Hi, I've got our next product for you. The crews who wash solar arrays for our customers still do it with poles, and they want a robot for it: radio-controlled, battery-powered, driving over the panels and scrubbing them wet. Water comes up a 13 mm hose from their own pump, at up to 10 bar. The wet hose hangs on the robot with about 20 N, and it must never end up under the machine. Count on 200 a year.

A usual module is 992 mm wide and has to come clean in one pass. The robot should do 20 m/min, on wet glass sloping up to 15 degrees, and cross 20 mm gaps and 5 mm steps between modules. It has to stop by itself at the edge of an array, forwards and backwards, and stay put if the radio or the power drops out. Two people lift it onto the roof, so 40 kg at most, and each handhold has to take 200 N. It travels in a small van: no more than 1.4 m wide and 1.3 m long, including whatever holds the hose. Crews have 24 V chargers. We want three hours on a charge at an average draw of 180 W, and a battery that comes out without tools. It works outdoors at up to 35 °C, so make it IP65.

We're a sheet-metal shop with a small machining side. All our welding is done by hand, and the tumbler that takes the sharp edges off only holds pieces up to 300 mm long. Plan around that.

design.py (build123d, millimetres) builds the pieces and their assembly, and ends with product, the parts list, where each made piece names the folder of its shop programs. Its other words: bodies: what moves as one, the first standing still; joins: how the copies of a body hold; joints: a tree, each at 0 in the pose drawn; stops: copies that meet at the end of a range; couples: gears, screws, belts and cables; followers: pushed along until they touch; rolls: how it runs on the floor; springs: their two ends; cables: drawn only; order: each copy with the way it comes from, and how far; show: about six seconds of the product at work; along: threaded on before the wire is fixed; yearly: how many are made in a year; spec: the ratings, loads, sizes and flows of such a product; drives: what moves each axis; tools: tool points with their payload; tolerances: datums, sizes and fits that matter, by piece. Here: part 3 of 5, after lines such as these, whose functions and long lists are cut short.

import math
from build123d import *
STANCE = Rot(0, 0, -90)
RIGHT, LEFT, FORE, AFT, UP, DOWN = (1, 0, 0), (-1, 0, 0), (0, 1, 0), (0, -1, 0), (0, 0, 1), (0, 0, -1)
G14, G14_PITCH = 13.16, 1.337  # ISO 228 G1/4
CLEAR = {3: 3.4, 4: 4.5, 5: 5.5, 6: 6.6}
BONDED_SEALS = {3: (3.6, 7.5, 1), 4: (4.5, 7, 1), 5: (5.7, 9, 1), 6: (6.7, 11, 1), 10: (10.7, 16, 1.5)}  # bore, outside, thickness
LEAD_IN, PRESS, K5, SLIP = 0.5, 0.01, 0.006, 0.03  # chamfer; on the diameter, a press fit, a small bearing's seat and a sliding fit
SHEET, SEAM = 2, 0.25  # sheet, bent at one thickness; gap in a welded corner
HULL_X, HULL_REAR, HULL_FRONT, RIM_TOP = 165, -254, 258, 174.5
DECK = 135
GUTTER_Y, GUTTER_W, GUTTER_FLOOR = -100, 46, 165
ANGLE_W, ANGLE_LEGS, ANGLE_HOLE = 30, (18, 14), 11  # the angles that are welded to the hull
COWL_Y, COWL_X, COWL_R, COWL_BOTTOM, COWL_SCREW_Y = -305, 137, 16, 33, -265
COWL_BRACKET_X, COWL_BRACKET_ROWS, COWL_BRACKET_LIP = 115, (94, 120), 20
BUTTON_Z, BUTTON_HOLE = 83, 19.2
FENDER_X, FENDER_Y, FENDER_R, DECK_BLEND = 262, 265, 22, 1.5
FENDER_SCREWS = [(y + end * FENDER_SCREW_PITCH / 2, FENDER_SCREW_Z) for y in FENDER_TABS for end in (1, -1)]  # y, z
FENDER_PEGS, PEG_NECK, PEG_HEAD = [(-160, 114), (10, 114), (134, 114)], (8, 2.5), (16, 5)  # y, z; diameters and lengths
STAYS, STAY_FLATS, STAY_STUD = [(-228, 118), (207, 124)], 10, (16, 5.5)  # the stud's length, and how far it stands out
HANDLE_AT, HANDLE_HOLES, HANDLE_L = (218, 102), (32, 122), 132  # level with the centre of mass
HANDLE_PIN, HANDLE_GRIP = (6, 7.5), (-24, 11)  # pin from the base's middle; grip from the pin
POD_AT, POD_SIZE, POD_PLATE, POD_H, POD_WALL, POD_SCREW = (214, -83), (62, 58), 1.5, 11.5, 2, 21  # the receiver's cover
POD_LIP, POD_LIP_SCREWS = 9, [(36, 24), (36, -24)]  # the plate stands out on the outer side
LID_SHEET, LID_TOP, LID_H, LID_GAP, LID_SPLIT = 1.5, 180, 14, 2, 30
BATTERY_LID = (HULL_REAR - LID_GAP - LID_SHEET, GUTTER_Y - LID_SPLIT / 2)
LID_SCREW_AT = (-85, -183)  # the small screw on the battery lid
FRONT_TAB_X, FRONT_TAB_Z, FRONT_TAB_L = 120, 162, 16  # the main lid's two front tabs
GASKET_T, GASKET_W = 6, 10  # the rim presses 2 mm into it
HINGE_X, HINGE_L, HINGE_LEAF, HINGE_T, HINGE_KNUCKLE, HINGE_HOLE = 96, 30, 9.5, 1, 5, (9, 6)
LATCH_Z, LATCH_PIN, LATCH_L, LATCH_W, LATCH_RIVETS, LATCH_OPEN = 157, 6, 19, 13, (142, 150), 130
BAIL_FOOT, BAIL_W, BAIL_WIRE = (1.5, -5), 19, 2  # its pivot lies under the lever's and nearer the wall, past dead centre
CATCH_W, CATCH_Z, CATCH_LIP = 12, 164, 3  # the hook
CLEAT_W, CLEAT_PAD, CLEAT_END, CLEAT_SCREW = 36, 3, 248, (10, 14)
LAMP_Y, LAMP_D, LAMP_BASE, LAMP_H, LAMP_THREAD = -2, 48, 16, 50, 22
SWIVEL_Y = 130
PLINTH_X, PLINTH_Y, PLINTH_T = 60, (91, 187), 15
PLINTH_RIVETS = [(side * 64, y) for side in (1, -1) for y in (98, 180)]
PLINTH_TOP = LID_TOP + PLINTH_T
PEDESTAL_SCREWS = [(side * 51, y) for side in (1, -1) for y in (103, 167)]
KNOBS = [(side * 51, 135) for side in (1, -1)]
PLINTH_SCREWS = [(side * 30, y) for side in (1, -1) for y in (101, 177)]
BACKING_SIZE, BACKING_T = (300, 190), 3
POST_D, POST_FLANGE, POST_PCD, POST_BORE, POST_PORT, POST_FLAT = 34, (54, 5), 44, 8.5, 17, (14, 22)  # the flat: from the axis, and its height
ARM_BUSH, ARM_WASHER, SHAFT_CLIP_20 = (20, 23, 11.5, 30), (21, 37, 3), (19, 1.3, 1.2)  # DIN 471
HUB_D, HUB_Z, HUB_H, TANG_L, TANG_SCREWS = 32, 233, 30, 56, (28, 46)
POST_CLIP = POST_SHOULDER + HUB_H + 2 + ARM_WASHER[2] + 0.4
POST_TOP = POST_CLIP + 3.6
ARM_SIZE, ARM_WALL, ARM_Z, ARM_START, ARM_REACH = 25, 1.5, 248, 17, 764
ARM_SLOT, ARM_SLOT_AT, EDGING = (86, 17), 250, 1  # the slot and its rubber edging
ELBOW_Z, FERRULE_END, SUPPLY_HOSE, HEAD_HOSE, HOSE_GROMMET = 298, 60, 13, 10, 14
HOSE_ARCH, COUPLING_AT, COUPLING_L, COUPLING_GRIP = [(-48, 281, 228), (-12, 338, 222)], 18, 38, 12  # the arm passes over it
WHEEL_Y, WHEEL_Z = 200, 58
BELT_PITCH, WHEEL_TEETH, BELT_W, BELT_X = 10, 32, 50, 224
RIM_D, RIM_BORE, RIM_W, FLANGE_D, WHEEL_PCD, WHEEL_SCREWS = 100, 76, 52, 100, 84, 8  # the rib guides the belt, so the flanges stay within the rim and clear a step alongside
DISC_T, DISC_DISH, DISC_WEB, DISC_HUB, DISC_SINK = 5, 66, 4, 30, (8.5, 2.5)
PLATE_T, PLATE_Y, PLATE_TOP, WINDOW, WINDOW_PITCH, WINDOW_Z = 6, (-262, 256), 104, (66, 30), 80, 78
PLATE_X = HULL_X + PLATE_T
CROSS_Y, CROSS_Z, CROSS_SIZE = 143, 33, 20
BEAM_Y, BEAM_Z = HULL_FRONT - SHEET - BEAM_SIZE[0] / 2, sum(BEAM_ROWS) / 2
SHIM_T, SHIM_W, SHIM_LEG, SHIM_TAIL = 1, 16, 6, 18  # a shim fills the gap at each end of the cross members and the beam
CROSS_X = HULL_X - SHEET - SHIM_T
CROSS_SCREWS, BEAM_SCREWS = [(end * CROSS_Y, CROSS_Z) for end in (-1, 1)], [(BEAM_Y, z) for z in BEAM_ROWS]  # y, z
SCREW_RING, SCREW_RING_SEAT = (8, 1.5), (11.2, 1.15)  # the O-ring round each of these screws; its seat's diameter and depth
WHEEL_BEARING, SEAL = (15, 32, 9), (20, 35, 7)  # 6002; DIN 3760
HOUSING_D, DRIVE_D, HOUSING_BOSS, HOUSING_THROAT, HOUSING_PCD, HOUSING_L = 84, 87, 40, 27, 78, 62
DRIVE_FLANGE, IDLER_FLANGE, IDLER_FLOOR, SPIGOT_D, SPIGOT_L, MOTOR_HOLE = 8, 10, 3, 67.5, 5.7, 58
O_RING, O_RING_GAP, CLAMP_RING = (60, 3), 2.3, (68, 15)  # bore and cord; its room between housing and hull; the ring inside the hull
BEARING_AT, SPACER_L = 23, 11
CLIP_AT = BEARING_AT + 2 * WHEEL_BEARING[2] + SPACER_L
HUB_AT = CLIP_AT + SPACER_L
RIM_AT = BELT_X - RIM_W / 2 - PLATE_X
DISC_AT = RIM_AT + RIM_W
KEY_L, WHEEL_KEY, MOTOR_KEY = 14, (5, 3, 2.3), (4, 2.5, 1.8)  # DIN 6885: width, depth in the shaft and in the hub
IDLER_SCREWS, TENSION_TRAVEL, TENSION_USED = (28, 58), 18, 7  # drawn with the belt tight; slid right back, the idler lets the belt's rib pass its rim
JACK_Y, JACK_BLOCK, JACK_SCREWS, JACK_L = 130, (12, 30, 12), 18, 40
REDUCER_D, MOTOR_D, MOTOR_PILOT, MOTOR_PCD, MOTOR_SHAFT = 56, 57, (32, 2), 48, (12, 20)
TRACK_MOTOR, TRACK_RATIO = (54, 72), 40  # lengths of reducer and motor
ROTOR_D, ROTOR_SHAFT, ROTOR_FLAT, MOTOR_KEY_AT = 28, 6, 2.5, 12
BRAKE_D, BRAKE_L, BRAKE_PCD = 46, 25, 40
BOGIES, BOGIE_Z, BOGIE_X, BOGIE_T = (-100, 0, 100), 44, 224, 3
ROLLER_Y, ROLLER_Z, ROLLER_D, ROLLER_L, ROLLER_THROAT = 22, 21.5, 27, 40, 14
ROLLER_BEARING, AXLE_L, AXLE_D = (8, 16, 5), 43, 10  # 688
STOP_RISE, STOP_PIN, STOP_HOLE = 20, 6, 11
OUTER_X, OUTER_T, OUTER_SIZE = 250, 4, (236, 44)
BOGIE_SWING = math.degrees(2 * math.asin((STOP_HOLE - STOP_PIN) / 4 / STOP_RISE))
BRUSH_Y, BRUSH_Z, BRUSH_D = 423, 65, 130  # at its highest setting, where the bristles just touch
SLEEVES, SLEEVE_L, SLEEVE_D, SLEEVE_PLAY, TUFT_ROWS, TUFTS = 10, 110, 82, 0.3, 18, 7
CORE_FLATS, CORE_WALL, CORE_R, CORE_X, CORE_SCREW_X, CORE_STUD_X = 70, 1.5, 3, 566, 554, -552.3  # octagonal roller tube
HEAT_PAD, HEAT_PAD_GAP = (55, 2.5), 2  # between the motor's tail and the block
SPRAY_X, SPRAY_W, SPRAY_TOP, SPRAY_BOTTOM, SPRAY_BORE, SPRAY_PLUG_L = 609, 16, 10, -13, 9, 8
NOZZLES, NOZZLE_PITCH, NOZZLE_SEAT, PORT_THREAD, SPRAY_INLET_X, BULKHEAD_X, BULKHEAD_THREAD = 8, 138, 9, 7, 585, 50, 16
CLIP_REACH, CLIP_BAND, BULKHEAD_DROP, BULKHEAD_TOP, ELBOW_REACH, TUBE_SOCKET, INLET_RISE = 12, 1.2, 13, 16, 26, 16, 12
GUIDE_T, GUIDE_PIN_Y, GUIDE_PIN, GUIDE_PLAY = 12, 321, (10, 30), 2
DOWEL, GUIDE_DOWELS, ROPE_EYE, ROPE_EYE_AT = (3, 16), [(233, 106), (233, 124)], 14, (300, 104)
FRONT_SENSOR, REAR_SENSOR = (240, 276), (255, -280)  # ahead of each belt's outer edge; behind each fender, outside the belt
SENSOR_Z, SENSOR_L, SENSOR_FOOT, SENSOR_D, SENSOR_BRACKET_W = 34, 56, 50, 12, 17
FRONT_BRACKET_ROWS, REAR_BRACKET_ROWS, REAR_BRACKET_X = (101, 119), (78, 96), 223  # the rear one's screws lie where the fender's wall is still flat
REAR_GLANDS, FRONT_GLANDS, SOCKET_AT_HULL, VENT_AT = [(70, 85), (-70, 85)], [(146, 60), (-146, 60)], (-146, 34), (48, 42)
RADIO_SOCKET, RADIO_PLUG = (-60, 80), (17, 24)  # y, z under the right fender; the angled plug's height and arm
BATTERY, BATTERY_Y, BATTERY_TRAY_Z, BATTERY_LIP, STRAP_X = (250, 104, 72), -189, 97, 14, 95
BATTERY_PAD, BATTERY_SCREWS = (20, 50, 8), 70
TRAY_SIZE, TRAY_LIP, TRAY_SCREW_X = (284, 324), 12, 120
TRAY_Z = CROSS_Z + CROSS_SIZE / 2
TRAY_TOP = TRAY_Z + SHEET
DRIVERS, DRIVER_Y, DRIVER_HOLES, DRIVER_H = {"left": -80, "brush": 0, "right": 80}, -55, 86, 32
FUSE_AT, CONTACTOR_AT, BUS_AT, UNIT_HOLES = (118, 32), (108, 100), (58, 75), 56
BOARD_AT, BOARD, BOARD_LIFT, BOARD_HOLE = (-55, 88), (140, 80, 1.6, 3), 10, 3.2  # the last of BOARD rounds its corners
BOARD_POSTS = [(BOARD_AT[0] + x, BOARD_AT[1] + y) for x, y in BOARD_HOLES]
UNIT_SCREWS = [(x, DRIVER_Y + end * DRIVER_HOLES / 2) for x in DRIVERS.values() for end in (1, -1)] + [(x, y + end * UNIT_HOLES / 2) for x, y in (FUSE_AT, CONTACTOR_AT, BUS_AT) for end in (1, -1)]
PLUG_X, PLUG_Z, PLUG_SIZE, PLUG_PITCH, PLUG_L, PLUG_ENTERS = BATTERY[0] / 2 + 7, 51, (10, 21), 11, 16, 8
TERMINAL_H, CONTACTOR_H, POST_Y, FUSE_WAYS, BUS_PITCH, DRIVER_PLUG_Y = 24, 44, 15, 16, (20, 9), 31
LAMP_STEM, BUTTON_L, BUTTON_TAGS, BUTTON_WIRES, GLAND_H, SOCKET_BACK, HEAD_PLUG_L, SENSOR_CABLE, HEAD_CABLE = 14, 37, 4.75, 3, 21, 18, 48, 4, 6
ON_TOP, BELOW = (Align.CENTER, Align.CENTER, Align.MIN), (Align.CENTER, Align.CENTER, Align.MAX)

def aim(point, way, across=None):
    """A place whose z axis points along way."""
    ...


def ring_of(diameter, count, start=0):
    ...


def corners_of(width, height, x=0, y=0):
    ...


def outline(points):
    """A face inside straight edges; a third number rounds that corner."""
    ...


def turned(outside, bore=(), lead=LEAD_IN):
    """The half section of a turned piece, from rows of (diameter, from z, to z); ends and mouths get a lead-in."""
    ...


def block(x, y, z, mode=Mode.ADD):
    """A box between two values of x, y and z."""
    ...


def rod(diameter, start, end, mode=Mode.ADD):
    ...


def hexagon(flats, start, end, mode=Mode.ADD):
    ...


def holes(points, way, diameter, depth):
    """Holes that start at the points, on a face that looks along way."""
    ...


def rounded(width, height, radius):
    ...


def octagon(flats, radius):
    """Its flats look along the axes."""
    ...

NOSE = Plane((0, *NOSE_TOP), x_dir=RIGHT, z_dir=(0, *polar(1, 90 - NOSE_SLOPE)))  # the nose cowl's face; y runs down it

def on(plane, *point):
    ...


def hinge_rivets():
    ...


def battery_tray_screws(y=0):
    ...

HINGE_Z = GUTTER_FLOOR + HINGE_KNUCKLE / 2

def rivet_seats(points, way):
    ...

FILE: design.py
def make_brush_sleeve():
    """A plastic sleeve with staggered rows of nylon tufts."""
    root, pitch = SLEEVE_D / 2 - 1, SLEEVE_L / TUFTS
    tuft = Solid.extrude_taper(Plane.YZ.offset(BRUSH_D / 2 - 0.4) * outline(ring_of(12, 6)), (root - BRUSH_D / 2 + 0.4, 0, 0), 7)
    with BuildPart() as sleeve:
        Cylinder(SLEEVE_D / 2, SLEEVE_L)
        with Locations(*[Rot(0, 0, row * 360 / TUFT_ROWS) * Pos(0, 0, (k - (TUFTS - 1) / 2) * pitch + (2.5 if row % 2 else -2.5)) for row in range(TUFT_ROWS) for k in range(TUFTS)]):
            add(tuft)
        extrude(octagon(CORE_FLATS + SLEEVE_PLAY, CORE_R), SLEEVE_L / 2, both=True, mode=Mode.SUBTRACT)
        holes([(0, SLEEVE_D / 2, 0)], FORE, CLEAR[3], SLEEVE_D - CORE_FLATS)  # between two rows of tufts
    return sleeve.part

# ---------------------------------------------------------------- bought: hardware

def hinge_leaf(knuckles):
    """The pin runs along x; the leaf lies under it and points to +y."""
    r = HINGE_KNUCKLE / 2
    block((-HINGE_L / 2, HINGE_L / 2), (r + 0.2, HINGE_LEAF), (-r, HINGE_T - r))
    for start, end in knuckles:
        block((start, end), (0, r + 0.2), (-r, HINGE_T - r))
        with Locations(aim(((start + end) / 2, 0, 0), RIGHT)):
            Cylinder(r - 0.05, end - start)
    rivet_seats([(end * HINGE_HOLE[0], HINGE_HOLE[1], HINGE_T - r) for end in (1, -1)], UP)


def make_hinge_fixed_leaf():
    with BuildPart() as leaf:
        hinge_leaf([(-HINGE_L / 2, -5.1), (5.1, HINGE_L / 2)])
        Cylinder(1.25, HINGE_L, rotation=(0, 90, 0))
    return leaf.part


def make_hinge_moving_leaf():
    with BuildPart() as leaf:
        hinge_leaf([(-5, 5)])
        Cylinder(1.3, HINGE_L, rotation=(0, 90, 0), mode=Mode.SUBTRACT)
    return leaf.part


def make_latch_base():
    """Its back lies on y = 0, and the lever's pin at z = 0."""
    half = LATCH_W / 2
    with BuildPart() as base:
        block((-half, half), (-1, 0), (-LATCH_L, 3))
        for side in (1, -1):
            extrude(Plane.YZ.offset(side * (half - 1.6)) * outline([(-1, -2.8), (-1, 2.8), (-LATCH_PIN - 2.8, 2.8, 2.8), (-LATCH_PIN - 2.8, -2.8, 2.8)]), 0.5, both=True)
        extrude(Plane.XZ * outline([(half, -16), (20, -16, 4), (20, 0, 4), (half, 0)]), 1, dir=AFT)
        holes([(14.5, -1, -8)], AFT, 5, 1)
        with Locations((0, -LATCH_PIN, 0)):
            Cylinder(1.25, LATCH_W, rotation=(0, 90, 0))
        rivet_seats([(0, -1, z - LATCH_Z) for z in LATCH_RIVETS], AFT)
    return base.part


def make_latch_lever():
    """A channel that hangs from its pin; shut, its cheeks lie on the base."""
    half, seat = LATCH_W / 2, LATCH_PIN - 1
    with BuildPart() as lever:
        extrude(Plane.YZ * outline([(-4, 3, 3), (3, 3, 3), (seat, -6), (seat, 5 - LATCH_L), (0, -LATCH_L), (-4, -LATCH_L, 0.8)]), half, both=True)
        block((1 - half, half - 1), (-3, seat), (-LATCH_L, 3), Mode.SUBTRACT)
        block((1 - half, half - 1), (-4, 0), (-3, 3), Mode.SUBTRACT)
        holes([(half, 0, 0)], RIGHT, 2.6, LATCH_W)
        holes([(half, *BAIL_FOOT)], RIGHT, BAIL_WIRE + 0.1, LATCH_W)
    return lever.part


def make_latch_bail():
    """A wire loop; its lower bar, on the x axis, turns in the lever, and its upper bar lies in the hook."""
    reach = Vector(0, BATTERY_LID[0] - LID_SHEET, CATCH_Z + BAIL_WIRE / 2) - Vector(0, HULL_REAR - LATCH_PIN, LATCH_Z) - Vector(0, *BAIL_FOOT)
    loop = Plane((0, 0, 0), x_dir=RIGHT, z_dir=Vector(RIGHT).cross(reach)) * Pos(0, reach.length / 2) * rounded(BAIL_W, reach.length, 2.5).outer_wire()
    with BuildPart() as bail:
        with BuildSketch(Plane.YZ):
            Circle(BAIL_WIRE / 2)
        sweep(path=loop)
    return bail.part


def make_handle_base():
    x, z = HANDLE_PIN
    with BuildPart() as base:
        block((10, 19), (-HANDLE_L / 2 + 10, HANDLE_L / 2 - 10), (0, 1.5))
        for end in (1, -1):
            extrude(Pos(0, end * (HANDLE_L / 2 - 11.5)) * rounded(44, 25, 5), 1.5, dir=UP)
            extrude(Plane.XZ.offset(-end * 57) * outline([(x - 5, 1), (x + 5, 1), (x + 5, z + 5, 5), (x - 5, z + 5, 5)]), 3, both=True)
            with Locations((x, end * 50, z)):
                Cylinder(2.5, 12, rotation=(90, 0, 0))
        holes([(u, v, 1.5) for u, v in corners_of(*HANDLE_HOLES)], UP, CLEAR[4], 1.5)
    return base.part


def make_handle_grip():
    """Folded in; its pin runs along y."""
    (u, v), r = HANDLE_GRIP, HANDLE_PIN[1] - 1.5
    with BuildPart() as grip:
        extrude(Plane.YZ.offset(u) * outline([(-56, v - 7), (0, v - 3, 400), (56, v - 7), (56, v + 2), (0, v + 6, 400), (-56, v + 2)]), 8, both=True)
        fillet(grip.edges().filter_by(lambda e: e.length > 20), 3)
        for end in (1, -1):
            extrude(Plane.XZ.offset(-end * 48.8) * outline([(r, r), (r, -r, r), (u / 2, -r, 3), (u - 5, v - 5, 2), (u - 5, v), (u + 6, v), (u / 2, r, 3)]), 5, both=True)
        Cylinder(2.55, HANDLE_L, rotation=(90, 0, 0), mode=Mode.SUBTRACT)
    return grip.part


def make_battery_strap():
    y, low, top = BATTERY[1] / 2, BATTERY_TRAY_Z, BATTERY_TRAY_Z + SHEET + BATTERY[2]

    def loop(out):
        half = [(y + 2 * SHEET + out, low - out, 2 * SHEET + out), (y + 2 * SHEET + out, low + BATTERY_LIP), (y + out, top + out, 3 + out)]
        return Plane.YZ * outline(half + [(-u, *rest) for u, *rest in half[::-1]])
    with BuildPart() as strap:
        extrude(loop(1.5), 10, both=True)
        extrude(loop(0), 10, both=True, mode=Mode.SUBTRACT)
    return strap.part


def make_grommet(hole, bore):
    with BuildPart() as grommet:
        revolve(turned([(hole + 2, -SHEET - 1.5, -SHEET), (hole, -SHEET, 0), (hole + 2, 0, 1.5)], [(bore, -SHEET - 1.5, 1.5)]), Axis.Z)
    return grommet.part


def make_heat_pad():
    with BuildPart() as pad:
        rod(HEAT_PAD[0], 0, HEAT_PAD[1])
    return pad.part


def make_slot_edging():
    """A U-section strip round the arm's slot; z = 0 lies on the arm."""
    length, width = ARM_SLOT
    with BuildPart() as edging:
        with BuildSketch(Plane.XY.offset(-ARM_WALL - EDGING)):
            SlotOverall(length + 4 * EDGING, width + 4 * EDGING, rotation=90)
            SlotOverall(length - 2 * EDGING, width - 2 * EDGING, rotation=90, mode=Mode.SUBTRACT)
        extrude(amount=ARM_WALL + 2 * EDGING)
        with BuildSketch(Plane.XY.offset(-ARM_WALL)):
            Rectangle(ARM_SIZE, 2 * length)
            SlotOverall(length, width, rotation=90, mode=Mode.SUBTRACT)
        extrude(amount=ARM_WALL, mode=Mode.SUBTRACT)
    return edging.part


def make_arm_bush():
    """It grips the supply hose where that leaves the arm; z = 0 lies on the arm's end."""
    inside = ARM_SIZE - 2 * ARM_WALL + 0.3
    with BuildPart() as bush:
        extrude(rounded(inside, inside, 2), 12, dir=DOWN)
        extrude(rounded(ARM_SIZE, ARM_SIZE, 2), ARM_WALL, dir=UP)
        Hole(SUPPLY_HOSE / 2)
    return bush.part


def make_p_clip(d):
    """What it holds runs along x; its stud lies at +y."""
    band = CLIP_BAND
    with BuildPart() as clip:
        with Locations((0, 0, d / 2 + band)):
            Cylinder(d / 2 + band, 10, rotation=(0, 90, 0))
        block((-5, 5), (0, CLIP_REACH + 5), (0.0, 2 * band))
        with Locations((0, 0, d / 2 + band)):
            Cylinder(d / 2, 10, rotation=(0, 90, 0), mode=Mode.SUBTRACT)
        holes([(0, CLIP_REACH, 2 * band)], UP, 4.4, 2 * band)
    return clip.part


# ---------------------------------------------------------------- bought: water

def make_union_spindle():
    """It is screwed into the post."""
    with BuildPart() as spindle:
        revolve(turned([(G14, -9, 0), (18, 0, 8), (11, 8, 19)]), Axis.Z)
        hexagon(19, 1, 7)
        Hole(3.5)
    return spindle.part


def make_union_elbow():
    high = ELBOW_Z - PLINTH_TOP - POST_TOP
    with BuildPart() as elbow:
        revolve(turned([(17, 8.1, 10), (19, 10, 20), (16, 20, high + 8)], lead=1), Axis.Z)
        with Locations(aim((0, 0, high), AFT)):
            Cylinder(7.5, 38, align=ON_TOP)
            Cylinder(4.5, FERRULE_END, align=ON_TOP)
            Cylinder(3.25, FERRULE_END, align=ON_TOP, mode=Mode.SUBTRACT)
        rod(8, 8, high + 3, Mode.SUBTRACT)
        rod(11.1, 8, 19.1, Mode.SUBTRACT)
    return elbow.part


def make_ferrule():
    with BuildPart() as ferrule:
        revolve(turned([(17, 0, 6), (16, 6, 16), (17, 16, 22)], [(9, 0, 2), (SUPPLY_HOSE, 2, 22)], 0.3), Axis.Z)
    return ferrule.part


def make_push_in_fitting():
    with BuildPart() as fitting:
        revolve(turned([(G14, -7, 0), (16.8, 0, 21), (14, 21, 24)], [(7.5, -7, 3), (HEAD_HOSE, 3, 24)]), Axis.Z)
        hexagon(17, 0, 5.5)
        rod(7.5, 0, 3, Mode.SUBTRACT)
        rod(HEAD_HOSE, 3, 6, Mode.SUBTRACT)
    return fitting.part


def push_in_bend(z, reach, bore):
    """The corner and tube socket of an elbow; the tube leaves along +x."""
    with Locations((0, 0, z)):
        Sphere(7.4)
    with Locations(aim((0, 0, z), RIGHT)):
        Cylinder(7, reach, align=ON_TOP)
        Cylinder(bore / 2 - 0.2, reach, align=ON_TOP, mode=Mode.SUBTRACT)
    holes([(reach, 0, z)], RIGHT, HEAD_HOSE, TUBE_SOCKET)


def make_bulkhead_elbow():
    with BuildPart() as elbow:
        revolve(turned([(13, -BULKHEAD_DROP, -5), (20, -5, -SHEET), (BULKHEAD_THREAD, -SHEET, 10), (14, 10, BULKHEAD_TOP)]), Axis.Z)
        push_in_bend(-BULKHEAD_DROP, ELBOW_REACH, 7)
        rod(7, -BULKHEAD_DROP - 2, 0, Mode.SUBTRACT)
        rod(HEAD_HOSE, 0, BULKHEAD_TOP, Mode.SUBTRACT)
    return elbow.part


def make_spray_elbow():
    """Its body swivels on the threaded stem, so it points aft wherever that goes tight; the two are drawn as one"""
    with BuildPart() as elbow:
        revolve(turned([(10, -PORT_THREAD, 0), (11, 0, INLET_RISE)]), Axis.Z)
        hexagon(15, 0, 4)
        push_in_bend(INLET_RISE, ELBOW_REACH, 7)
        rod(6, -PORT_THREAD, INLET_RISE + 2, Mode.SUBTRACT)
    return elbow.part


def make_coupling():
    hose, length = HEAD_HOSE, COUPLING_L
    with BuildPart() as coupling:
        revolve(turned([(hose + 3, 0, length * 0.3), (hose + 6, length * 0.3, length * 0.55), (hose + 3.5, length * 0.55, length * 0.7), (hose + 5, length * 0.7, length)],
                       [(hose, 0, COUPLING_GRIP), (7, COUPLING_GRIP, length - COUPLING_GRIP), (hose, length - COUPLING_GRIP, length)]), Axis.Z)
    return coupling.part


def make_nozzle_body():
    with BuildPart() as body:
        revolve(turned([(6, -PORT_THREAD, 0), (8, 0, NOZZLE_SEAT)], lead=0.4), Axis.Z)
        hexagon(10, 0, 4)
        Hole(1.5)
    return body.part


def make_nozzle_tip():
    """A spanner on its flats holds the slot along x while the cap is tightened."""
    seat = NOZZLE_SEAT
    with BuildPart() as tip:
        revolve(turned([(7, seat, seat + 1.5), (5, seat + 1.5, seat + 7)], lead=0.2), Axis.Z)
        rod(3, seat, seat + 3.5, Mode.SUBTRACT)
        Hole(0.6)
        block((-3, 3), (-0.5, 0.5), (seat + 5.5, seat + 7), Mode.SUBTRACT)
        for side in (1, -1):
            block((-3, 3), (side * 2, side * 3), (seat + 4, seat + 7), Mode.SUBTRACT)
    return tip.part


def make_nozzle_cap():
    seat = NOZZLE_SEAT
    with BuildPart() as cap:
        hexagon(10, seat - 4, seat + 2.5)
        rod(8, seat - 4, seat + 0.5, Mode.SUBTRACT)
        rod(7.1, seat, seat + 1.5, Mode.SUBTRACT)
        Hole(2.55)
    return cap.part


def make_blanking_screw():
    with BuildPart() as plug:
        revolve(turned([(10, -SPRAY_PLUG_L, 0), (14, 0, 3)]), Axis.Z)
        hexagon(5, -2, 3, Mode.SUBTRACT)
    return plug.part


# ---------------------------------------------------------------- bought: electrics

def plug_section(less=0):
    """Both poles lie in one shell; two corners are cut off as its key."""
    x, y = ((size - less) / 2 for size in PLUG_SIZE)
    return outline([(-x, -y), (x, -y), (x, y - 3), (x - 3, y), (3 - x, y), (-x, y - 3)])


def make_battery():
    with BuildPart() as pack:
        Box(*BATTERY, align=ON_TOP)
        fillet(pack.edges(), 3)
        for side in (1, -1):
            block((side * BATTERY[0] / 2, side * (BATTERY[0] / 2 + 14)), (-20, 0), (PLUG_Z - 13, PLUG_Z + 13))
        extrude(Plane.XZ * Pos(PLUG_X, PLUG_Z) * plug_section(0.06), PLUG_ENTERS, dir=AFT, mode=Mode.SUBTRACT)
        with Locations((-PLUG_X, -10, PLUG_Z + 13)):  # the charging socket looks up, so that the pack is charged in place with the lid open
            Cylinder(4, 10, align=BELOW, mode=Mode.SUBTRACT)
            Cylinder(1, 10, align=BELOW)
    return pack.part


def make_battery_plug():
    with BuildPart() as plug:
        extrude(Plane.XZ.offset(PLUG_ENTERS) * plug_section(), PLUG_ENTERS + PLUG_L, dir=FORE)
    return plug.part


def unit_foot(width, spacing):
    extrude(rounded(width, spacing + 10, 3), 3, dir=UP)
    holes([(0, end * spacing / 2, 3) for end in (1, -1)], UP, CLEAR[4], 3)


def make_motor_driver():
    with BuildPart() as driver:
        unit_foot(60, DRIVER_HOLES)
        block((-28, 28), (-37, 37), (3, DRIVER_H - 8))
        for end in (1, -1):  # terminal plugs
            block((-25, 25), (end * DRIVER_PLUG_Y - 5, end * DRIVER_PLUG_Y + 5), (3, DRIVER_H))
        with Locations((0, 0, DRIVER_H - 8)), GridLocations(7, 0, 8, 1):
            Box(2, 44, 7, align=ON_TOP)
    return driver.part


def make_fuse_holder():
    """One feed post, and two fuses with a post each."""
    with BuildPart() as holder:
        unit_foot(36, UNIT_HOLES)
        extrude(rounded(34, 44, 3), TERMINAL_H - 6, dir=UP)
        with GridLocations(FUSE_WAYS, 0, 2, 1):
            Box(6, 19, TERMINAL_H, align=ON_TOP)
        with Locations((0, -POST_Y), (FUSE_WAYS / 2, POST_Y), (-FUSE_WAYS / 2, POST_Y)):
            Cylinder(4.5, TERMINAL_H, align=ON_TOP)
    return holder.part


def make_contactor():
    with BuildPart() as relay:
        unit_foot(36, UNIT_HOLES)
        extrude(rounded(36, 44, 4), CONTACTOR_H - 8, dir=UP)
        with Locations((0, POST_Y), (0, -POST_Y)):
            Cylinder(4, CONTACTOR_H, align=ON_TOP)
        block((-16, -10), (-6, 6), (3, CONTACTOR_H))  # coil plug
    return relay.part


def make_distribution_block():
    with BuildPart() as bus:
        unit_foot(40, UNIT_HOLES)
        block((-20, 20), (-23, 23), (3, TERMINAL_H - 8))
        with GridLocations(*BUS_PITCH, 2, 5):
            Cylinder(3.5, TERMINAL_H, align=ON_TOP)
    return bus.part


def make_receiver():
    with BuildPart() as module:
        extrude(rounded(44, 26, 2), 7, dir=UP)
    return module.part


def make_edge_sensor():
    with BuildPart() as sensor:
        revolve(turned([(SENSOR_D, 0, SENSOR_L - 12), (SENSOR_D - 2, SENSOR_L - 12, SENSOR_L - 4), (8, SENSOR_L - 4, SENSOR_L)]), Axis.Z)
    return sensor.part


def make_lamp_base():
    with BuildPart() as base:
        revolve(turned([(LAMP_THREAD, -LAMP_STEM, 0), (LAMP_D - 1, 0, LAMP_BASE)]), Axis.Z)
    return base.part


def make_lamp_dome():
    high, r = LAMP_H - LAMP_BASE, LAMP_D / 2
    with BuildPart() as dome:
        revolve(Plane.XZ * outline([(r, 0), (r, high, r), (0, high), (0, high - 2), (r - 2, high - 2, r - 2), (r - 2, 0)]), Axis.Z)
    return dome.part


def make_button_body():
    with BuildPart() as body:
        revolve(turned([(17, -30, -16), (19, -16, 0), (22, 0, 2)], lead=0.8), Axis.Z)
        rod(14.7, -3.1, 2, Mode.SUBTRACT)
        with Locations((0, 0, -30)), GridLocations(BUTTON_TAGS, 0, 3, 1):
            Box(0.5, 2.8, BUTTON_L - 30, align=BELOW)
    return body.part


def make_button_cap():
    with BuildPart() as cap:
        rod(14.5, -0.5, 2.3)
        fillet(cap.edges().sort_by(Axis.Z)[-1], 0.25)
    return cap.part


def make_gland(bore, count=1):
    with BuildPart() as gland:
        revolve(turned([(12, -8, 0), (12.4, 0, 8), (15, 8, GLAND_H)], lead=1.2), Axis.Z)
        hexagon(15, 0, 5)
        hexagon(15.2, 8, 15)
        with GridLocations(BUTTON_WIRES, 0, count, 1):
            Hole(bore / 2)
    return gland.part


def make_vent():
    with BuildPart() as vent:
        revolve(turned([(12, -8, 0), (15, 0, 7)]), Axis.Z)
        hexagon(16, 0, 3)
        rod(7, -8, 3, Mode.SUBTRACT)
    return vent.part


def make_panel_socket(d):
    with BuildPart() as socket:
        revolve(turned([(10, -SOCKET_BACK, -9), (12, -9, 0), (17, 0, 3), (d, 3, 11)]), Axis.Z)
    return socket.part


def make_head_plug():
    """It is slim enough to pass the hood's grommet hole."""
    with BuildPart() as plug:
        revolve(turned([(15, 3, 18), (14, 18, 36), (10, 36, HEAD_PLUG_L)]), Axis.Z)
        rod(12, 3, 11, Mode.SUBTRACT)
    return plug.part


def make_radio_plug():
    """Angled; the lead leaves along -x."""
    high, arm = RADIO_PLUG
    with BuildPart() as plug:
        revolve(turned([(11, 3, high + 6)]), Axis.Z)
        with Locations(aim((0, 0, high), LEFT)):
            Cylinder(4.5, arm, align=ON_TOP)
        rod(8, 3, 11, Mode.SUBTRACT)
    return plug.part


# ---------------------------------------------------------------- where every copy goes, in the order of assembly

PLACES, BODIES, JOINS, JOINTS, STOPS, COUPLES, FOLLOWERS, SPRINGS, DRIVES, ORDER = {}, {"frame": []}, [], [], [], [], [], [], [], []


def stood(vector):
    """A point or direction of the layout, as the robot stands."""
    return [round(v, 4) for v in (STANCE * Pos(*vector)).position]


def place(name, at=Location(), body="frame"):
    PLACES.setdefault(name, []).append(STANCE * at)
    BODIES.setdefault(body, []).append(f"{name}-{len(PLACES[name])}")
    return BODIES[body][-1]


def step(steps, copies, way=None, travel=20, path=(), **more):
    moves = {"path": [stood(move) for move in path]} if path else {"from": stood(way), "travel": travel} if way else {}
    steps.append({"put": copies, **moves, **more})
    return copies


def fit(steps, name, at=Location(), way=None, travel=20, body="frame", **more):
    """Puts one copy in, from way."""
    return step(steps, [place(name, at, body)], way, travel, **more)[0]


def fit_all(steps, name, points, way, travel=20, body="frame", come=None, **more):
    """Puts fasteners in at the points, their z axes along way."""
    return step(steps, [place(name, aim(p, way), body) for p in points], come or way, travel, **more)


def fit_group(steps, name, inner, way=None, travel=20, **more):
    steps.append({"group": name, "steps": inner})
    step(steps, ["@" + name], way, travel, **more)


def join(how, copies, other):
    JOINS.extend([copy, other, how] for copy in copies)


def hinge(name, parent, at, axis, **more):
    JOINTS.append({"name": name, "type": "hinge", "on": parent, "moves": name, "at": stood(at), "axis": stood(axis), **more})


def stop(joint, at, *between):
    STOPS.append({"joint": joint, "at": at, "between": list(between)})


def back(way):
    return tuple(-v for v in way)


def clinch(steps, sheet, points, way, body="frame"):
    join("press", fit_all(steps, "Clinch nut M4", points, way, 4, body), sheet)


def fit_sealed(steps, screw, points, way, travel=20, body="frame", **more):
    """Screws that pass into the hull, each with a bonded seal under its head."""
    size = int(screw.split(" M")[1].split("x")[0])
    fit_all(steps, f"Bonded seal M{size}", points, way, 4, body, **more)
    return fit_all(steps, screw, [tuple(Vector(p) + Vector(way) * BONDED_SEALS[size][2]) for p in points], way, travel, body, **more)


def bearing(steps, size, at, inner_body, outer_body, way, travel):
    return step(steps, [place(f"Bearing {size} inner ring", at, inner_body), place(f"Bearing {size} outer ring", at, outer_body)], way, travel)


def flat_at(side, x, thickness, y=0, z=0):
    """The place of a plate drawn flat, whose inner face lies x from the middle."""
    return aim((x if side > 0 else -x - thickness, y, z), RIGHT)


def spots(frame, places, z):
    return [tuple((frame * Pos(x, y, z)).position) for x, y in places]


def gearmotor(steps, kind, at, case, rotor, output, way):
    names = [place(f"{kind} {part}", at, body) for part, body in (("reducer", case), ("motor stator", case), ("motor rotor", rotor), ("reducer output", output))]
    return step(steps, names, way, 160)


def fit_hull():
    hull = fit(ORDER, "Hull")
    for side in (1, -1):
        join("press", fit_all(ORDER, "Blind nut M4", [(side * (HULL_X - SHEET), y, z) for y, z in FENDER_SCREWS], (-side, 0, 0), 4), hull)
    seats = [Pos(x, HULL_FRONT, FRONT_TAB_Z) for x in (FRONT_TAB_X, -FRONT_TAB_X)]
    seats += [Pos(math.copysign(HULL_X - SHEET, x), y, BATTERY_TRAY_Z - SHEET) * Rot(0, 0, math.copysign(90, x)) * Rot(0, 180, 0) for x, y in battery_tray_screws(BATTERY_Y)]
    for seat in seats:
        steps, under = [], min((seat * Pos(0, ANGLE_HOLE, z) for z in (0, -SHEET)), key=lambda spot: spot.position.Z)
        angle = fit(steps, "Hull angle", seat)
        clinch(steps, angle, [under.position], DOWN)
        fit_group(ORDER, angle.lower(), steps, path=[Plane(seat).y_dir * 10, (0, 0, 90)])
        join("weld", [angle], hull)
    join("weld", [fit(ORDER, "Gutter", Pos(0, GUTTER_Y, GUTTER_FLOOR), UP), fit(ORDER, "Nose cowl", way=FORE)], hull)  # all welds are TIG, before the coat
    clinch(ORDER, "Nose cowl-1", [on(NOSE, side * CLEAT_SCREW[0], CLEAT_SCREW[1], -SHEET) for side in (1, -1)], back(NOSE.z_dir))
    fit_all(ORDER, "Twin gland", [(0, HULL_REAR + SHEET, BUTTON_Z)], FORE, path=[(0, 75, 0), (0, 0, 120)])  # it faces inward
    fit_all(ORDER, "Gland nut", [(0, HULL_REAR, BUTTON_Z)], AFT, 10)
    for y, z in CROSS_SCREWS:
        fit(ORDER, "Cross member", Pos(0, y, z), path=[(0, 0, 10), (0, CROSS_Y / 2 - y, 0), (0, 0, 150)])
    bedded = [fit(ORDER, "Front beam", Pos(0, BEAM_Y, BEAM_Z), path=[(0, -20, 0), (0, 0, -10), (0, -40, 0), (0, 0, 100)])]
    for side in (1, -1):
        for places, way in ((CROSS_SCREWS, UP), (BEAM_SCREWS, AFT)):
            step(ORDER, [place("Frame shim", aim((side * CROSS_X, y, z), (side, 0, 0), way)) for y, z in places], path=[Vector(way) * SHIM_TAIL, (-side * 30, 0, 0), (0, 0, 140)])
    bedded += [fit(ORDER, "Clamp ring", aim((side * (HULL_X - SHEET - CLAMP_RING[1]), -WHEEL_Y, WHEEL_Z), (side, 0, 0)), path=[(-side * 40, 0, 0), (0, 0, 155)]) for side in (1, -1)]
    join("glue", bedded, hull)  # pressed straight onto polyurethane sealant, which shuts the wall's holes over their blind threads; their screws carry the load
    for side in (1, -1):
        steps, x = [], side * COWL_BRACKET_X
        bracket = fit(steps, "Cowl bracket", Pos(x, HULL_REAR, 0) * Rot(0, 0, 180))
        clinch(steps, bracket, [(x, HULL_REAR - SHEET, z) for z in COWL_BRACKET_ROWS], AFT)
        clinch(steps, bracket, [(x, COWL_SCREW_Y, DECK - 2 * SHEET)], DOWN)
        fit_group(ORDER, f"cowl bracket {side:+d}", steps, AFT)
        fit_sealed(ORDER, "Button screw M4x8", [(x, HULL_REAR + SHEET, z) for z in COWL_BRACKET_ROWS], FORE, 10)
        fit_all(ORDER, "Fender peg", [(side * HULL_X, y, z) for y, z in FENDER_PEGS], (side, 0, 0))  # they stay on the hull when a fender comes off
        fit_sealed(ORDER, "Button screw M4x10", [(side * (HULL_X - SHEET), y, z) for y, z in FENDER_PEGS], (-side, 0, 0), path=[(-side * 20, 0, 0), (0, 0, 80)])


def fit_axle(label, side, end):
    """One wheel with its shaft, bearings, seal and housing; the rear one (end = -1) has the gearmotor and brake."""
    out, driven = (side, 0, 0), end < 0
    body = f"{label} track" if driven else f"{label} idler"
    fixed = aim((side * PLATE_X, end * WHEEL_Y, WHEEL_Z), out)
    turning = fixed * Rot(0, 0, end * side * 360 / WHEEL_TEETH)
    hinge(body, "frame", fixed.position, LEFT)

    spindle, sleeve, unit, wheel = [], [], [], []
    shaft = fit(spindle, "Drive shaft" if driven else "Idler shaft", turning, body=body)
    rings = bearing(spindle, 6002, fixed * Pos(0, 0, BEARING_AT), body, "frame", out, 60)[:1]
    fit(spindle, "Shaft sleeve", fixed * Pos(0, 0, BEARING_AT + WHEEL_BEARING[2]), out, 50, body)
    fit(spindle, "Bearing spacer", fixed * Pos(0, 0, BEARING_AT + WHEEL_BEARING[2]), out, 50)
    rings += bearing(spindle, 6002, fixed * Pos(0, 0, CLIP_AT - WHEEL_BEARING[2]), body, "frame", out, 40)[:1]
    join("press", rings, shaft)
    housing = fit(unit, "Drive housing" if driven else "Idler housing", fixed)
    fit_group(unit, f"{body} spindle", spindle, out, 70)
    fit(unit, "Bore circlip 32", fixed * Pos(0, 0, CLIP_AT), out, 30)
    fit(sleeve, "Seal sleeve", fixed * Pos(0, 0, CLIP_AT), body=body)
    fit(sleeve, "Sleeve O-ring", fixed * Pos(0, 0, CLIP_AT + SPACER_L / 2), out, 8, body)
    fit_group(unit, f"{body} sleeve", sleeve, out, 30)
    join("press", [fit(unit, "Shaft seal", fixed * Pos(0, 0, HOUSING_L) * Rot(180, 0, 0), out, 26)], housing)
    if driven:
        motor, face, rotor = [], fixed * Pos(0, 0, -SPIGOT_L), f"{label} track rotor"
        tail = face * Pos(0, 0, -sum(TRACK_MOTOR)) * Rot(180, 0, 0)
        _, stator, spinner, output = gearmotor(motor, "Track", face, "frame", rotor, body, None)
        PLACES["Track reducer output"][-1] = STANCE * turning * Pos(0, 0, -SPIGOT_L)
        step(motor, [place("Brake disc", tail, rotor), place("Brake", tail)], back(out))
        fit_all(motor, "Cap screw M3x30", spots(tail, ring_of(BRAKE_PCD, 3, 90), BRAKE_L), back(out), 32)
        fit(motor, "Key 4x4x14", turning * Pos(MOTOR_SHAFT[0] / 2 - MOTOR_KEY[1], 0, MOTOR_KEY_AT - SPIGOT_L), Plane(turning).x_dir, 6, body)
        fit_group(unit, f"{label} gearmotor", motor, back(out), 25)
        fit_sealed(unit, "Cap screw M4x25", spots(fixed, ring_of(MOTOR_PCD, 4), DRIVE_FLANGE), out, 27)
        fit(unit, "O-ring", fixed * Pos(0, 0, O_RING_GAP / 2 - PLATE_T), back(out), 160)
        fit_group(ORDER, f"{label} drive", unit, out, 170)
        fit_all(ORDER, "Cap screw M5x25", spots(fixed, ring_of(HOUSING_PCD, 4, 45), DRIVE_FLANGE), out, 27)
        hinge(rotor, "frame", fixed.position, LEFT)
        COUPLES.append({"follows": rotor, "drive": body, "ratio": TRACK_RATIO, "between": [spinner, output], "unit": True})
        DRIVES.append({"joint": body, "by": [stator, spinner], "rated": 11, "peak": 18, "speed": 450, "brake": True})
    else:
        fit_group(ORDER, f"{body} unit", unit, out, 30)
        fit_all(ORDER, "Washer M5", spots(fixed, corners_of(*IDLER_SCREWS, -TENSION_USED), IDLER_FLANGE), out, 6)
        fit_all(ORDER, "Hex bolt M5x16", spots(fixed, corners_of(*IDLER_SCREWS, -TENSION_USED), IDLER_FLANGE + 1), out)
    rim = fit(wheel, "Wheel rim", turning * Pos(0, 0, RIM_AT), body=body)
    fit(wheel, "Wheel disc", turning * Pos(0, 0, DISC_AT), out, 20, body)
    fit_all(wheel, "Button screw M4x10", spots(turning, ring_of(WHEEL_PCD, WHEEL_SCREWS), DISC_AT + DISC_T - DISC_SINK[1]), out, 14, body)
    fit(wheel, "Wheel ring", turning * Pos(0, 0, RIM_AT - SHEET), back(out), 5, body)
    fit_all(wheel, "Button screw M4x10", spots(turning, ring_of(WHEEL_PCD, WHEEL_SCREWS // 2), RIM_AT - SHEET), back(out), 14, body)
    fit(ORDER, "Key 5x5x14", turning * Pos(WHEEL_BEARING[0] / 2 - WHEEL_KEY[1], 0, HUB_AT + LEAD_IN + KEY_L / 2), Plane(turning).x_dir, 6, body)
    fit_group(ORDER, f"{body} wheel", wheel, out, 60)
    fit(ORDER, "Wheel washer", fixed * Pos(0, 0, DISC_AT), out, 6, body)
    fit_all(ORDER, "Button screw M5x12", spots(fixed, [(0, 0)], DISC_AT + 1.5), out, 14, body)
    return rim


def fit_bogie(label, side, number, y):
    out, bogie, steps = (side, 0, 0), f"{label} bogie {number}", []
    hinge(bogie, "frame", (side * BOGIE_X, y, BOGIE_Z), LEFT, range=[-round(BOGIE_SWING, 1), round(BOGIE_SWING, 1)], holds_by="load")
    plates, screws = [], [(y + end * ROLLER_Y, ROLLER_Z) for end in (-1, 1)]
    for face in (-1, 1):
        way, x = (face * side, 0, 0), side * (BOGIE_X + face * (AXLE_L / 2 + BOGIE_T))
        if face > 0:
            for letter, (u, z) in zip("ab", screws):
                roller, centre, parts = f"{label} roller {number}{letter}", aim((side * BOGIE_X, u, z), out), []
                hinge(roller, bogie, centre.position, LEFT)
                shell = fit(parts, "Road roller", centre, body=roller)
                axle = fit(parts, "Roller axle", centre, out, 45, bogie)
                for end, at in ((1, ROLLER_L / 2 - ROLLER_BEARING[2]), (-1, -ROLLER_L / 2)):
                    inner, outer = bearing(parts, 688, centre * Pos(0, 0, at), bogie, roller, (end * side, 0, 0), 8)
                    JOINS.extend([[inner, axle, "press"], [outer, shell, "press"]])
                fit_group(steps, roller, parts, out, 10)
            fit_all(steps, "Cap screw M5x12", [(side * (BOGIE_X - AXLE_L / 2 - BOGIE_T), u, z) for u, z in screws], back(out), 14, bogie)
        plates.append(fit(steps, "Bogie plate", flat_at(side, BOGIE_X + (AXLE_L / 2 if face > 0 else -AXLE_L / 2 - BOGIE_T), BOGIE_T, y, BOGIE_Z), way if face > 0 else None, 8, bogie))
        join("press", fit_all(steps, "Bogie bush", [(x, y, BOGIE_Z)], way, 8, bogie), plates[-1])
    fit_all(steps, "Cap screw M5x12", [(side * (BOGIE_X + AXLE_L / 2 + BOGIE_T), u, z) for u, z in screws], out, 14, bogie)
    fit_group(ORDER, bogie, steps, out, 60)
    return bogie, plates[-1]

def fit_edge_sensor(x, y):
    fit(ORDER, "Edge sensor", Pos(x, y, SENSOR_Z), UP)
    for z, way in ((SENSOR_FOOT + SHEET, UP), (SENSOR_FOOT, DOWN)):
        fit(ORDER, "Sensor nut", aim((x, y, z), way, FORE), way, 40)


def fit_track(label, side):
    out, seat, steps = (side, 0, 0), SCREW_RING_SEAT[1], []
    frame = fit(steps, "Track plate", flat_at(side, HULL_X, PLATE_T))
    fit_all(steps, "Screw O-ring", [(side * (HULL_X + seat / 2), y, z) for y, z in CROSS_SCREWS + BEAM_SCREWS], back(out), 4)  # grease keeps them in their seats
    fit_all(steps, "Screw O-ring", [(side * (PLATE_X - seat / 2), y, z) for y, z in BEAM_SCREWS], out, 4)
    fit_group(ORDER, f"{label} track plate", steps, out)
    fit_sealed(ORDER, "Cap screw M6x20", [(side * (PLATE_X - seat), y, z) for y, z in CROSS_SCREWS], out, 22)
    join("press", fit_all(ORDER, "Dowel 3x16", [(side * (HULL_X + LEAD_IN), y, z) for y, z in GUIDE_DOWELS], out), frame)
    fit(ORDER, "Guide arm", flat_at(side, PLATE_X, GUIDE_T), out)
    fit_sealed(ORDER, "Cap screw M6x35", [(side * (PLATE_X + GUIDE_T), y, z) for y, z in BEAM_SCREWS], out, 37)
    fit(ORDER, "Front sensor bracket", Pos(side * (PLATE_X + GUIDE_T), FRONT_SENSOR[1], 0) * Rot(0, 0, -90 * side), out)
    fit_all(ORDER, "Button screw M4x10", [(side * (PLATE_X + GUIDE_T + SHEET), FRONT_SENSOR[1], z) for z in FRONT_BRACKET_ROWS], out, 12)
    fit(ORDER, "Tension block", aim((side * PLATE_X, JACK_Y, WHEEL_Z), out), out)
    fit_all(ORDER, "Cap screw M4x16", [(side * (PLATE_X + JACK_BLOCK[2]), JACK_Y, WHEEL_Z + end * JACK_SCREWS / 2) for end in (1, -1)], out)
    jack = side * (PLATE_X + JACK_BLOCK[2] / 2)
    fit_all(ORDER, "Nut M5", [(jack, JACK_Y + JACK_BLOCK[0] / 2, WHEEL_Z)], FORE, 6)
    fit_all(ORDER, "Hex bolt M5x40", [(jack, WHEEL_Y - HOUSING_D / 2 - JACK_L, WHEEL_Z)], AFT, JACK_L + 2)
    fit_all(ORDER, "Bogie pivot", [(side * PLATE_X, y, BOGIE_Z) for y in BOGIES], out)
    fit_sealed(ORDER, "Cap screw M6x16", [(side * (HULL_X - SHEET), y, BOGIE_Z) for y in BOGIES], back(out), path=[(-side * 25, 0, 0), (0, 0, 10), (0, 45, 0), (0, 0, 140)])
    if side > 0:
        fit_all(ORDER, "Radio socket", [(HULL_X, *RADIO_SOCKET)], out)
        fit_all(ORDER, "Gland nut", [(HULL_X - SHEET, *RADIO_SOCKET)], back(out), path=[(-20, 0, 0), (0, 0, 110)])
    rims = [fit_axle(label, side, end) for end in (-1, 1)]
    fit_edge_sensor(side * FRONT_SENSOR[0], FRONT_SENSOR[1])
    bogies = [fit_bogie(label, side, number, y) for number, y in enumerate(BOGIES, 1)]
    steps = []
    plate = fit(steps, "Outer track plate", flat_at(side, OUTER_X, OUTER_T, 0, BOGIE_Z))
    pins = fit_all(steps, "Grooved pin 6x12", [(side * (OUTER_X + OUTER_T), y, BOGIE_Z + STOP_RISE) for y in BOGIES], out, 14)
    join("press", pins, plate)
    fit_group(ORDER, f"{label} outer plate", steps, out)
    fit_all(ORDER, "Button screw M6x16", [(side * (OUTER_X + OUTER_T), y, BOGIE_Z) for y in BOGIES], out)
    for (bogie, horn), pin in zip(bogies, pins):
        for end in (1, -1):
            stop(bogie, end * round(BOGIE_SWING, 1), horn, pin)
    belt = fit(ORDER, "Track belt", aim((side * BELT_X, 0, WHEEL_Z), RIGHT), in_place="wound")  # endless: with the idler slid back it is worked on over the wheels; it is drawn standing still
    COUPLES.append({"follows": f"{label} idler", "drive": f"{label} track", "between": rims[::-1], "belt": belt})
    for y, z in STAYS:  # they follow the belt, and come off from outside before it is changed
        steps, foot = [], aim((side * PLATE_X, y, z), out)
        stay = fit(steps, "Fender stay", foot)
        fit(steps, "Set screw M5x16", foot * Pos(0, 0, -STAY_STUD[1]) * Rot(180, 0, 0), back(out), STAY_STUD[0])
        fit_group(ORDER, stay.lower(), steps, out, STAY_STUD[1] + 2)


def fit_electrics():
    for y, way, glands, clear in ((HULL_REAR, AFT, REAR_GLANDS, 10), (HULL_FRONT, FORE, FRONT_GLANDS, -40)):
        fit_all(ORDER, "Cable gland", [(x, y, z) for x, z in glands], way, 12)
        if way == FORE:
            fit_all(ORDER, "Vent", [(VENT_AT[0], y, VENT_AT[1])], way, 12)
        fit_all(ORDER, "Gland nut", [(x, y - way[1] * SHEET, z) for x, z in glands + [VENT_AT] * (way == FORE)], back(way), path=[(0, clear, 0), (0, 0, 150)])
    x, z = SOCKET_AT_HULL
    fit_all(ORDER, "Head socket", [(x, HULL_FRONT, z)], FORE)
    fit_all(ORDER, "Gland nut", [(x, HULL_FRONT - SHEET, z)], AFT, 18)
    steps = []
    pan = fit(steps, "Electronics tray", Pos(0, 0, TRAY_Z))
    clinch(steps, pan, [(x, y, TRAY_Z) for x, y in UNIT_SCREWS], DOWN)
    join("press", fit_all(steps, "Standoff", [(x, y, TRAY_Z) for x, y in BOARD_POSTS], UP, 12, come=DOWN), pan)
    step(steps, [place("Motor driver", Pos(x, DRIVER_Y, TRAY_TOP)) for x in DRIVERS.values()]
         + [place(name, Pos(*at, TRAY_TOP)) for name, at in (("Fuse holder", FUSE_AT), ("Contactor", CONTACTOR_AT), ("Distribution block", BUS_AT))], UP)
    fit_all(steps, "Button screw M4x8", [(x, y, TRAY_TOP + 3) for x, y in UNIT_SCREWS], UP, 10)
    fit(steps, "Controller board", Pos(*BOARD_AT, TRAY_Z + BOARD_LIFT), UP)
    fit_all(steps, "Button screw M3x6", [(x, y, TRAY_Z + BOARD_LIFT + BOARD[2]) for x, y in BOARD_POSTS], UP, 8)
    fit_group(ORDER, "electronics", steps, path=[(0, 0, 10), (-2, 0, 0), (0, 0, 34), (0, 74, 0), (0, 0, 46), (0, 14, 0), (0, 0, 60)])
    fit_all(ORDER, "Button screw M4x10", [(x, y, TRAY_TOP) for x, y in corners_of(2 * TRAY_SCREW_X, 2 * CROSS_Y)], UP, 12)


def fit_fender(label, side):
    out, steps, name = (side, 0, 0), [], label.capitalize()
    top = fit(steps, f"{name} fender top")
    wall = fit(steps, f"{name} skirt", way=DOWN, travel=30)
    join("weld", [wall], top)
    clinch(steps, wall, [(side * REAR_BRACKET_X, SHEET - FENDER_Y, z) for z in REAR_BRACKET_ROWS], FORE)
    screws = [(side * x, y) for x, y in corners_of(*HANDLE_HOLES, *HANDLE_AT)]
    clinch(steps, top, [(x, y, DECK - SHEET) for x, y in screws], DOWN)
    handle, base = f"{label} handle", Pos(side * HANDLE_AT[0], HANDLE_AT[1], DECK) * Rot(0, 0, 90 - side * 90)
    pin = base * Pos(HANDLE_PIN[0], 0, HANDLE_PIN[1])
    unit = step(steps, [place("Handle base", base), place("Handle grip", pin, handle)], UP)
    fit_all(steps, "Button screw M4x8", [(x, y, DECK + 1.5) for x, y in screws], UP, 10)
    hinge(handle, "frame", pin.position, (0, side, 0), range=[0, 90], holds_by=unit)
    stop(handle, 0, *unit)
    stop(handle, 90, *unit)
    if side > 0:
        plate = fit(steps, "Receiver plate", Pos(*POD_AT, DECK), UP)
        for name, z, way in (("Button screw M3x8", DECK + POD_PLATE, UP), ("Nut M3", DECK - SHEET, DOWN)):
            fit_all(steps, name, [(POD_AT[0] + x, POD_AT[1] + y, z) for x, y in POD_LIP_SCREWS], way, 10)
        join("glue", [fit(steps, "Radio receiver", Pos(POD_AT[0] - 4, POD_AT[1], DECK + POD_PLATE), UP)], plate)
        fit(steps, "Receiver cover", Pos(*POD_AT, DECK + POD_PLATE), UP)
        fit_all(steps, "Tapping screw", [(POD_AT[0], POD_AT[1] + end * POD_SCREW, DECK - SHEET) for end in (1, -1)], DOWN, 12)
        fit_all(ORDER, "Radio plug", [(HULL_X, *RADIO_SOCKET)], out, 10)
    fit_group(ORDER, f"{label} fender", steps, path=[(0, 0, 14.5), (side * 4, 0, 0), (0, 0, 150)])
    fit_all(ORDER, "Button screw M4x8", [(side * (HULL_X + SHEET), y, z) for y, z in FENDER_SCREWS], out, 10)
    fit_all(ORDER, "Button screw M4x10", [(side * FENDER_X, y, z) for y, z in STAYS], out, 12)
    # The rear sensor's bracket is unscrewed, and left on its cable, before the fender comes off
    fit(ORDER, f"{label.capitalize()} rear sensor bracket", Pos(side * REAR_SENSOR[0], -FENDER_Y, 0) * Rot(0, 0, 180), AFT)
    fit_all(ORDER, "Button screw M4x8", [(side * REAR_BRACKET_X, -FENDER_Y - SHEET, z) for z in REAR_BRACKET_ROWS], AFT, 10)
    fit_edge_sensor(side * REAR_SENSOR[0], REAR_SENSOR[1])


def fit_battery_and_cowl():
    floor, steps = BATTERY_TRAY_Z + SHEET, []
    pan = fit(steps, "Battery tray", Pos(0, BATTERY_Y, BATTERY_TRAY_Z))
    join("glue", step(steps, [place("Battery pad", Pos(side * (BATTERY[0] + BATTERY_PAD[0]) / 2, BATTERY_Y, floor)) for side in (1, -1)], UP), pan)
    fit_group(ORDER, "battery tray", steps, path=[(0, 0, 1), (0, 30, 0), (0, 0, 26), (0, 155, 0), (0, 0, 60)])
    fit_all(ORDER, "Button screw M4x6", [(x, y, floor) for x, y in battery_tray_screws(BATTERY_Y)], UP, 10)
    pack = fit(ORDER, "Battery", Pos(0, BATTERY_Y, floor), UP, 80)
    join("tie", step(ORDER, [place("Battery strap", Pos(side * STRAP_X, BATTERY_Y, 0)) for side in (1, -1)], in_place="wound"), pack)
    join("press", [fit(ORDER, "Battery plug", Pos(PLUG_X, BATTERY_Y, floor + PLUG_Z), FORE, 10)], pack)  # its sprung contacts hold it
    steps = []
    deck = fit(steps, "Rear deck", Pos(0, 0, DECK - SHEET))
    join("weld", [fit(steps, "Rear cowl", way=DOWN)], deck)
    button = aim((0, COWL_Y, BUTTON_Z), AFT)
    unit = step(steps, [place("Power button", button), place("Power button cap", button, "power button")], AFT, 40)
    hinge("power button", "frame", button.position, FORE, type="slide", range=[0, 2.5], holds_by=unit)
    fit_all(steps, "Power button nut", [(0, COWL_Y + SHEET, BUTTON_Z)], FORE, 38)
    fit_group(ORDER, "rear cowl", steps, AFT, 60)
    fit_all(ORDER, "Button screw M4x8", [(side * COWL_BRACKET_X, COWL_SCREW_Y, DECK) for side in (1, -1)], UP, 10)


def hinged_lid(steps, lid, way, body):
    """Rivets two hinges to a lid's flange; way points from the lid to the gutter. Gives the rivets' places on the gutter."""
    y, r = GUTTER_Y - way * (LID_SPLIT - HINGE_KNUCKLE) / 2, HINGE_KNUCKLE / 2
    for side in (1, -1):
        pin = Pos(side * HINGE_X, y, HINGE_Z) * Rot(0, 0, 90 - 90 * way)
        leaves = step(steps, [place("Hinge fixed leaf", pin), place("Hinge moving leaf", pin * Rot(90, 0, 0) * Rot(0, 180, 0), body)], (0, way, 0))
    fit_all(steps, "Blind rivet 3.2x6", [(x, y - way * (r - HINGE_T), HINGE_Z + HINGE_HOLE[1]) for x in hinge_rivets()], (0, way, 0), 8, body)
    return [(x, y + way * HINGE_HOLE[1], GUTTER_FLOOR + HINGE_T) for x in hinge_rivets()], leaves, y


def fit_lids():
    under, steps = LID_TOP - LID_SHEET, []
    lid = fit(steps, "Main lid", Pos(0, 0, LID_TOP))
    join("glue", [fit(steps, "Main lid gasket", Pos(0, 0, under - GASKET_T), DOWN)], lid)
    rivets, _, _ = hinged_lid(steps, lid, -1, "frame")  # it swings up for service once its tabs and the cleat are unscrewed; screwed shut it counts as frame
    step(steps, [place("Status lamp base", Pos(0, LAMP_Y, LID_TOP)), place("Status lamp dome", Pos(0, LAMP_Y, LID_TOP + LAMP_BASE))], UP)
    fit_all(steps, "Lamp nut", [(0, LAMP_Y, under)], DOWN, 16)
    fit(steps, "Pedestal plinth", Pos(0, 0, LID_TOP), UP)
    join("glue", [fit(steps, "Pedestal backing", Pos(0, 0, under - BACKING_T), DOWN)], lid)  # structural acrylic, all over
    fit_sealed(steps, "Cap screw M5x12", [(x, y, under - BACKING_T) for x, y in PLINTH_SCREWS], DOWN, 14)
    fit_all(steps, "Blind rivet 3.2x10", [(x, y, under - BACKING_T) for x, y in PLINTH_RIVETS], DOWN, 10)
    fit(steps, "Swivel post", Pos(0, SWIVEL_Y, PLINTH_TOP), UP)
    fit_all(steps, "Cap screw M4x16", [(x, SWIVEL_Y + y, PLINTH_TOP + POST_FLANGE[1]) for x, y in ring_of(POST_PCD, 4, 45)], UP, 18)
    fit_all(steps, "Push-in fitting", [(0, SWIVEL_Y + POST_FLAT[0], PLINTH_TOP + POST_PORT)], FORE, 10)
    cover = fit(steps, "Pedestal cover", Pos(0, 0, PLINTH_TOP), UP, 80)
    join("press", fit_all(steps, "Hose grommet", [(0, PLINTH_Y[1], PLINTH_TOP + POST_PORT)], FORE, 6), cover)  # grommets and edging are buttoned into their holes
    fit_all(steps, "Button screw M4x10", [(x, y, PLINTH_TOP + SHEET) for x, y in PEDESTAL_SCREWS], UP, 12)
    fit_all(steps, "Knob", [(x, y, PLINTH_TOP + SHEET) for x, y in KNOBS], UP, 12)
    fit_group(ORDER, "main lid", steps, UP, 30)
    fit_all(ORDER, "Blind rivet 3.2x7", rivets, UP, 8)
    fit_all(ORDER, "Button screw M4x8", [(x, HULL_FRONT + ANGLE_HOLE, FRONT_TAB_Z + LID_SHEET) for x in (FRONT_TAB_X, -FRONT_TAB_X)], UP)
    steps = []
    cleat = fit(steps, "Lid cleat")
    join("glue", [fit(steps, "Cleat pad", Pos(0, CLEAT_END + 2, LID_TOP), DOWN, 5)], cleat)
    fit_group(ORDER, "cleat", steps, UP)
    fit_all(ORDER, "Button screw M4x8", [on(NOSE, side * CLEAT_SCREW[0], CLEAT_SCREW[1], SHEET) for side in (1, -1)], tuple(NOSE.z_dir), 10)

    steps = []
    lid = fit(steps, "Battery lid", Pos(0, 0, LID_TOP), body="battery lid")
    join("weld", [fit(steps, "Lid catch", way=DOWN, body="battery lid")], lid)
    join("glue", [fit(steps, "Battery lid gasket", Pos(0, 0, under - GASKET_T), DOWN, body="battery lid")], lid)
    fit_sealed(steps, "Button screw M3x6", [(*LID_SCREW_AT, LID_TOP)], UP, 8, "battery lid")
    fit_all(steps, "Nut M3", [(*LID_SCREW_AT, under)], DOWN, 6, "battery lid")
    rivets, leaves, y = hinged_lid(steps, lid, 1, "battery lid")
    fit_group(ORDER, "battery lid", steps, UP, 30)
    fit_all(ORDER, "Blind rivet 3.2x7", rivets, UP, 8)
    pin = Vector(0, HULL_REAR - LATCH_PIN, LATCH_Z)
    foot = pin + Vector(0, *BAIL_FOOT)
    *latch, bail = step(ORDER, [place("Latch base", Pos(0, HULL_REAR, LATCH_Z)), place("Latch lever", Pos(pin), "latch"), place("Latch bail", Pos(foot), "latch bail")], path=[(0, -2.6, 2.6), (0, -60, 0)])
    fit_all(ORDER, "Blind rivet 3.2x7", [(0, HULL_REAR - 1, z) for z in LATCH_RIVETS], AFT, 2)  # set with the lever up
    lid_open = round(90 + 2 * math.degrees(math.atan((HINGE_KNUCKLE / 2 - HINGE_T) / HINGE_LEAF)), 1)
    hinge("latch", "frame", pin, LEFT, range=[0, LATCH_OPEN], holds_by=latch)
    stop("latch", 0, *latch)
    hinge("latch bail", "latch", foot, RIGHT, range=[0, 170])
    FOLLOWERS.append({"joint": "latch bail", "between": [bail, "Lid catch-1", "Hull-1"], "toward": -1})
    hinge("battery lid", "frame", (0, y, HINGE_Z), LEFT, range=[0, lid_open], after={"latch": LATCH_OPEN, "swivel": 90}, holds_by="hand")
    stop("battery lid", lid_open, *leaves)


def fit_arm():
    steps, centre = [], Pos(0, SWIVEL_Y, ARM_Z)
    hub = fit(steps, "Arm hub", centre, body="swivel")
    for z, way in ((HUB_Z, DOWN), (HUB_Z + HUB_H, UP)):
        join("press", fit_all(steps, "Arm bush", [(0, SWIVEL_Y, z)], way, 12, "swivel"), hub)
    arm = fit(steps, "Hose arm", centre, AFT, 45, "swivel")
    join("press", [fit(steps, "Slot edging", centre * Pos(0, -ARM_SLOT_AT, ARM_SIZE / 2), UP, 6, "swivel")], arm)
    join("press", fit_all(steps, "Arm end bush", [(0, SWIVEL_Y - ARM_REACH, ARM_Z)], AFT, 14, "swivel"), arm)
    fit_all(steps, "Button screw M4x10", [(0, SWIVEL_Y - y, ARM_Z - ARM_SIZE / 2) for y in TANG_SCREWS], DOWN, 12, "swivel")
    fit_group(ORDER, "hose arm", steps, UP, 40)
    fit_all(ORDER, "Arm washer", [(0, SWIVEL_Y, PLINTH_TOP + POST_CLIP - ARM_WASHER[2])], UP, 8)
    fit_all(ORDER, "Shaft circlip 20", [(0, SWIVEL_Y, PLINTH_TOP + POST_CLIP)], UP, 8)
    top = Pos(0, SWIVEL_Y, PLINTH_TOP + POST_TOP)
    _, elbow = step(ORDER, [place("Rotary union spindle", top), place("Rotary union elbow", top, "union")], UP, 12)
    join("crimp", fit_all(ORDER, "Hose ferrule", [(0, SWIVEL_Y - FERRULE_END + 22, ELBOW_Z)], AFT, 25, "union"), elbow)  # with the hose between them
    hinge("swivel", "frame", (0, SWIVEL_Y, HUB_Z), UP, holds_by="load")  # the trailing hose turns it
    hinge("union", "frame", top.position, UP)
    COUPLES.append({"follows": "union", "drive": "swivel", "ratio": 1, "cable": True})  # the hose in the arm takes the elbow round with it
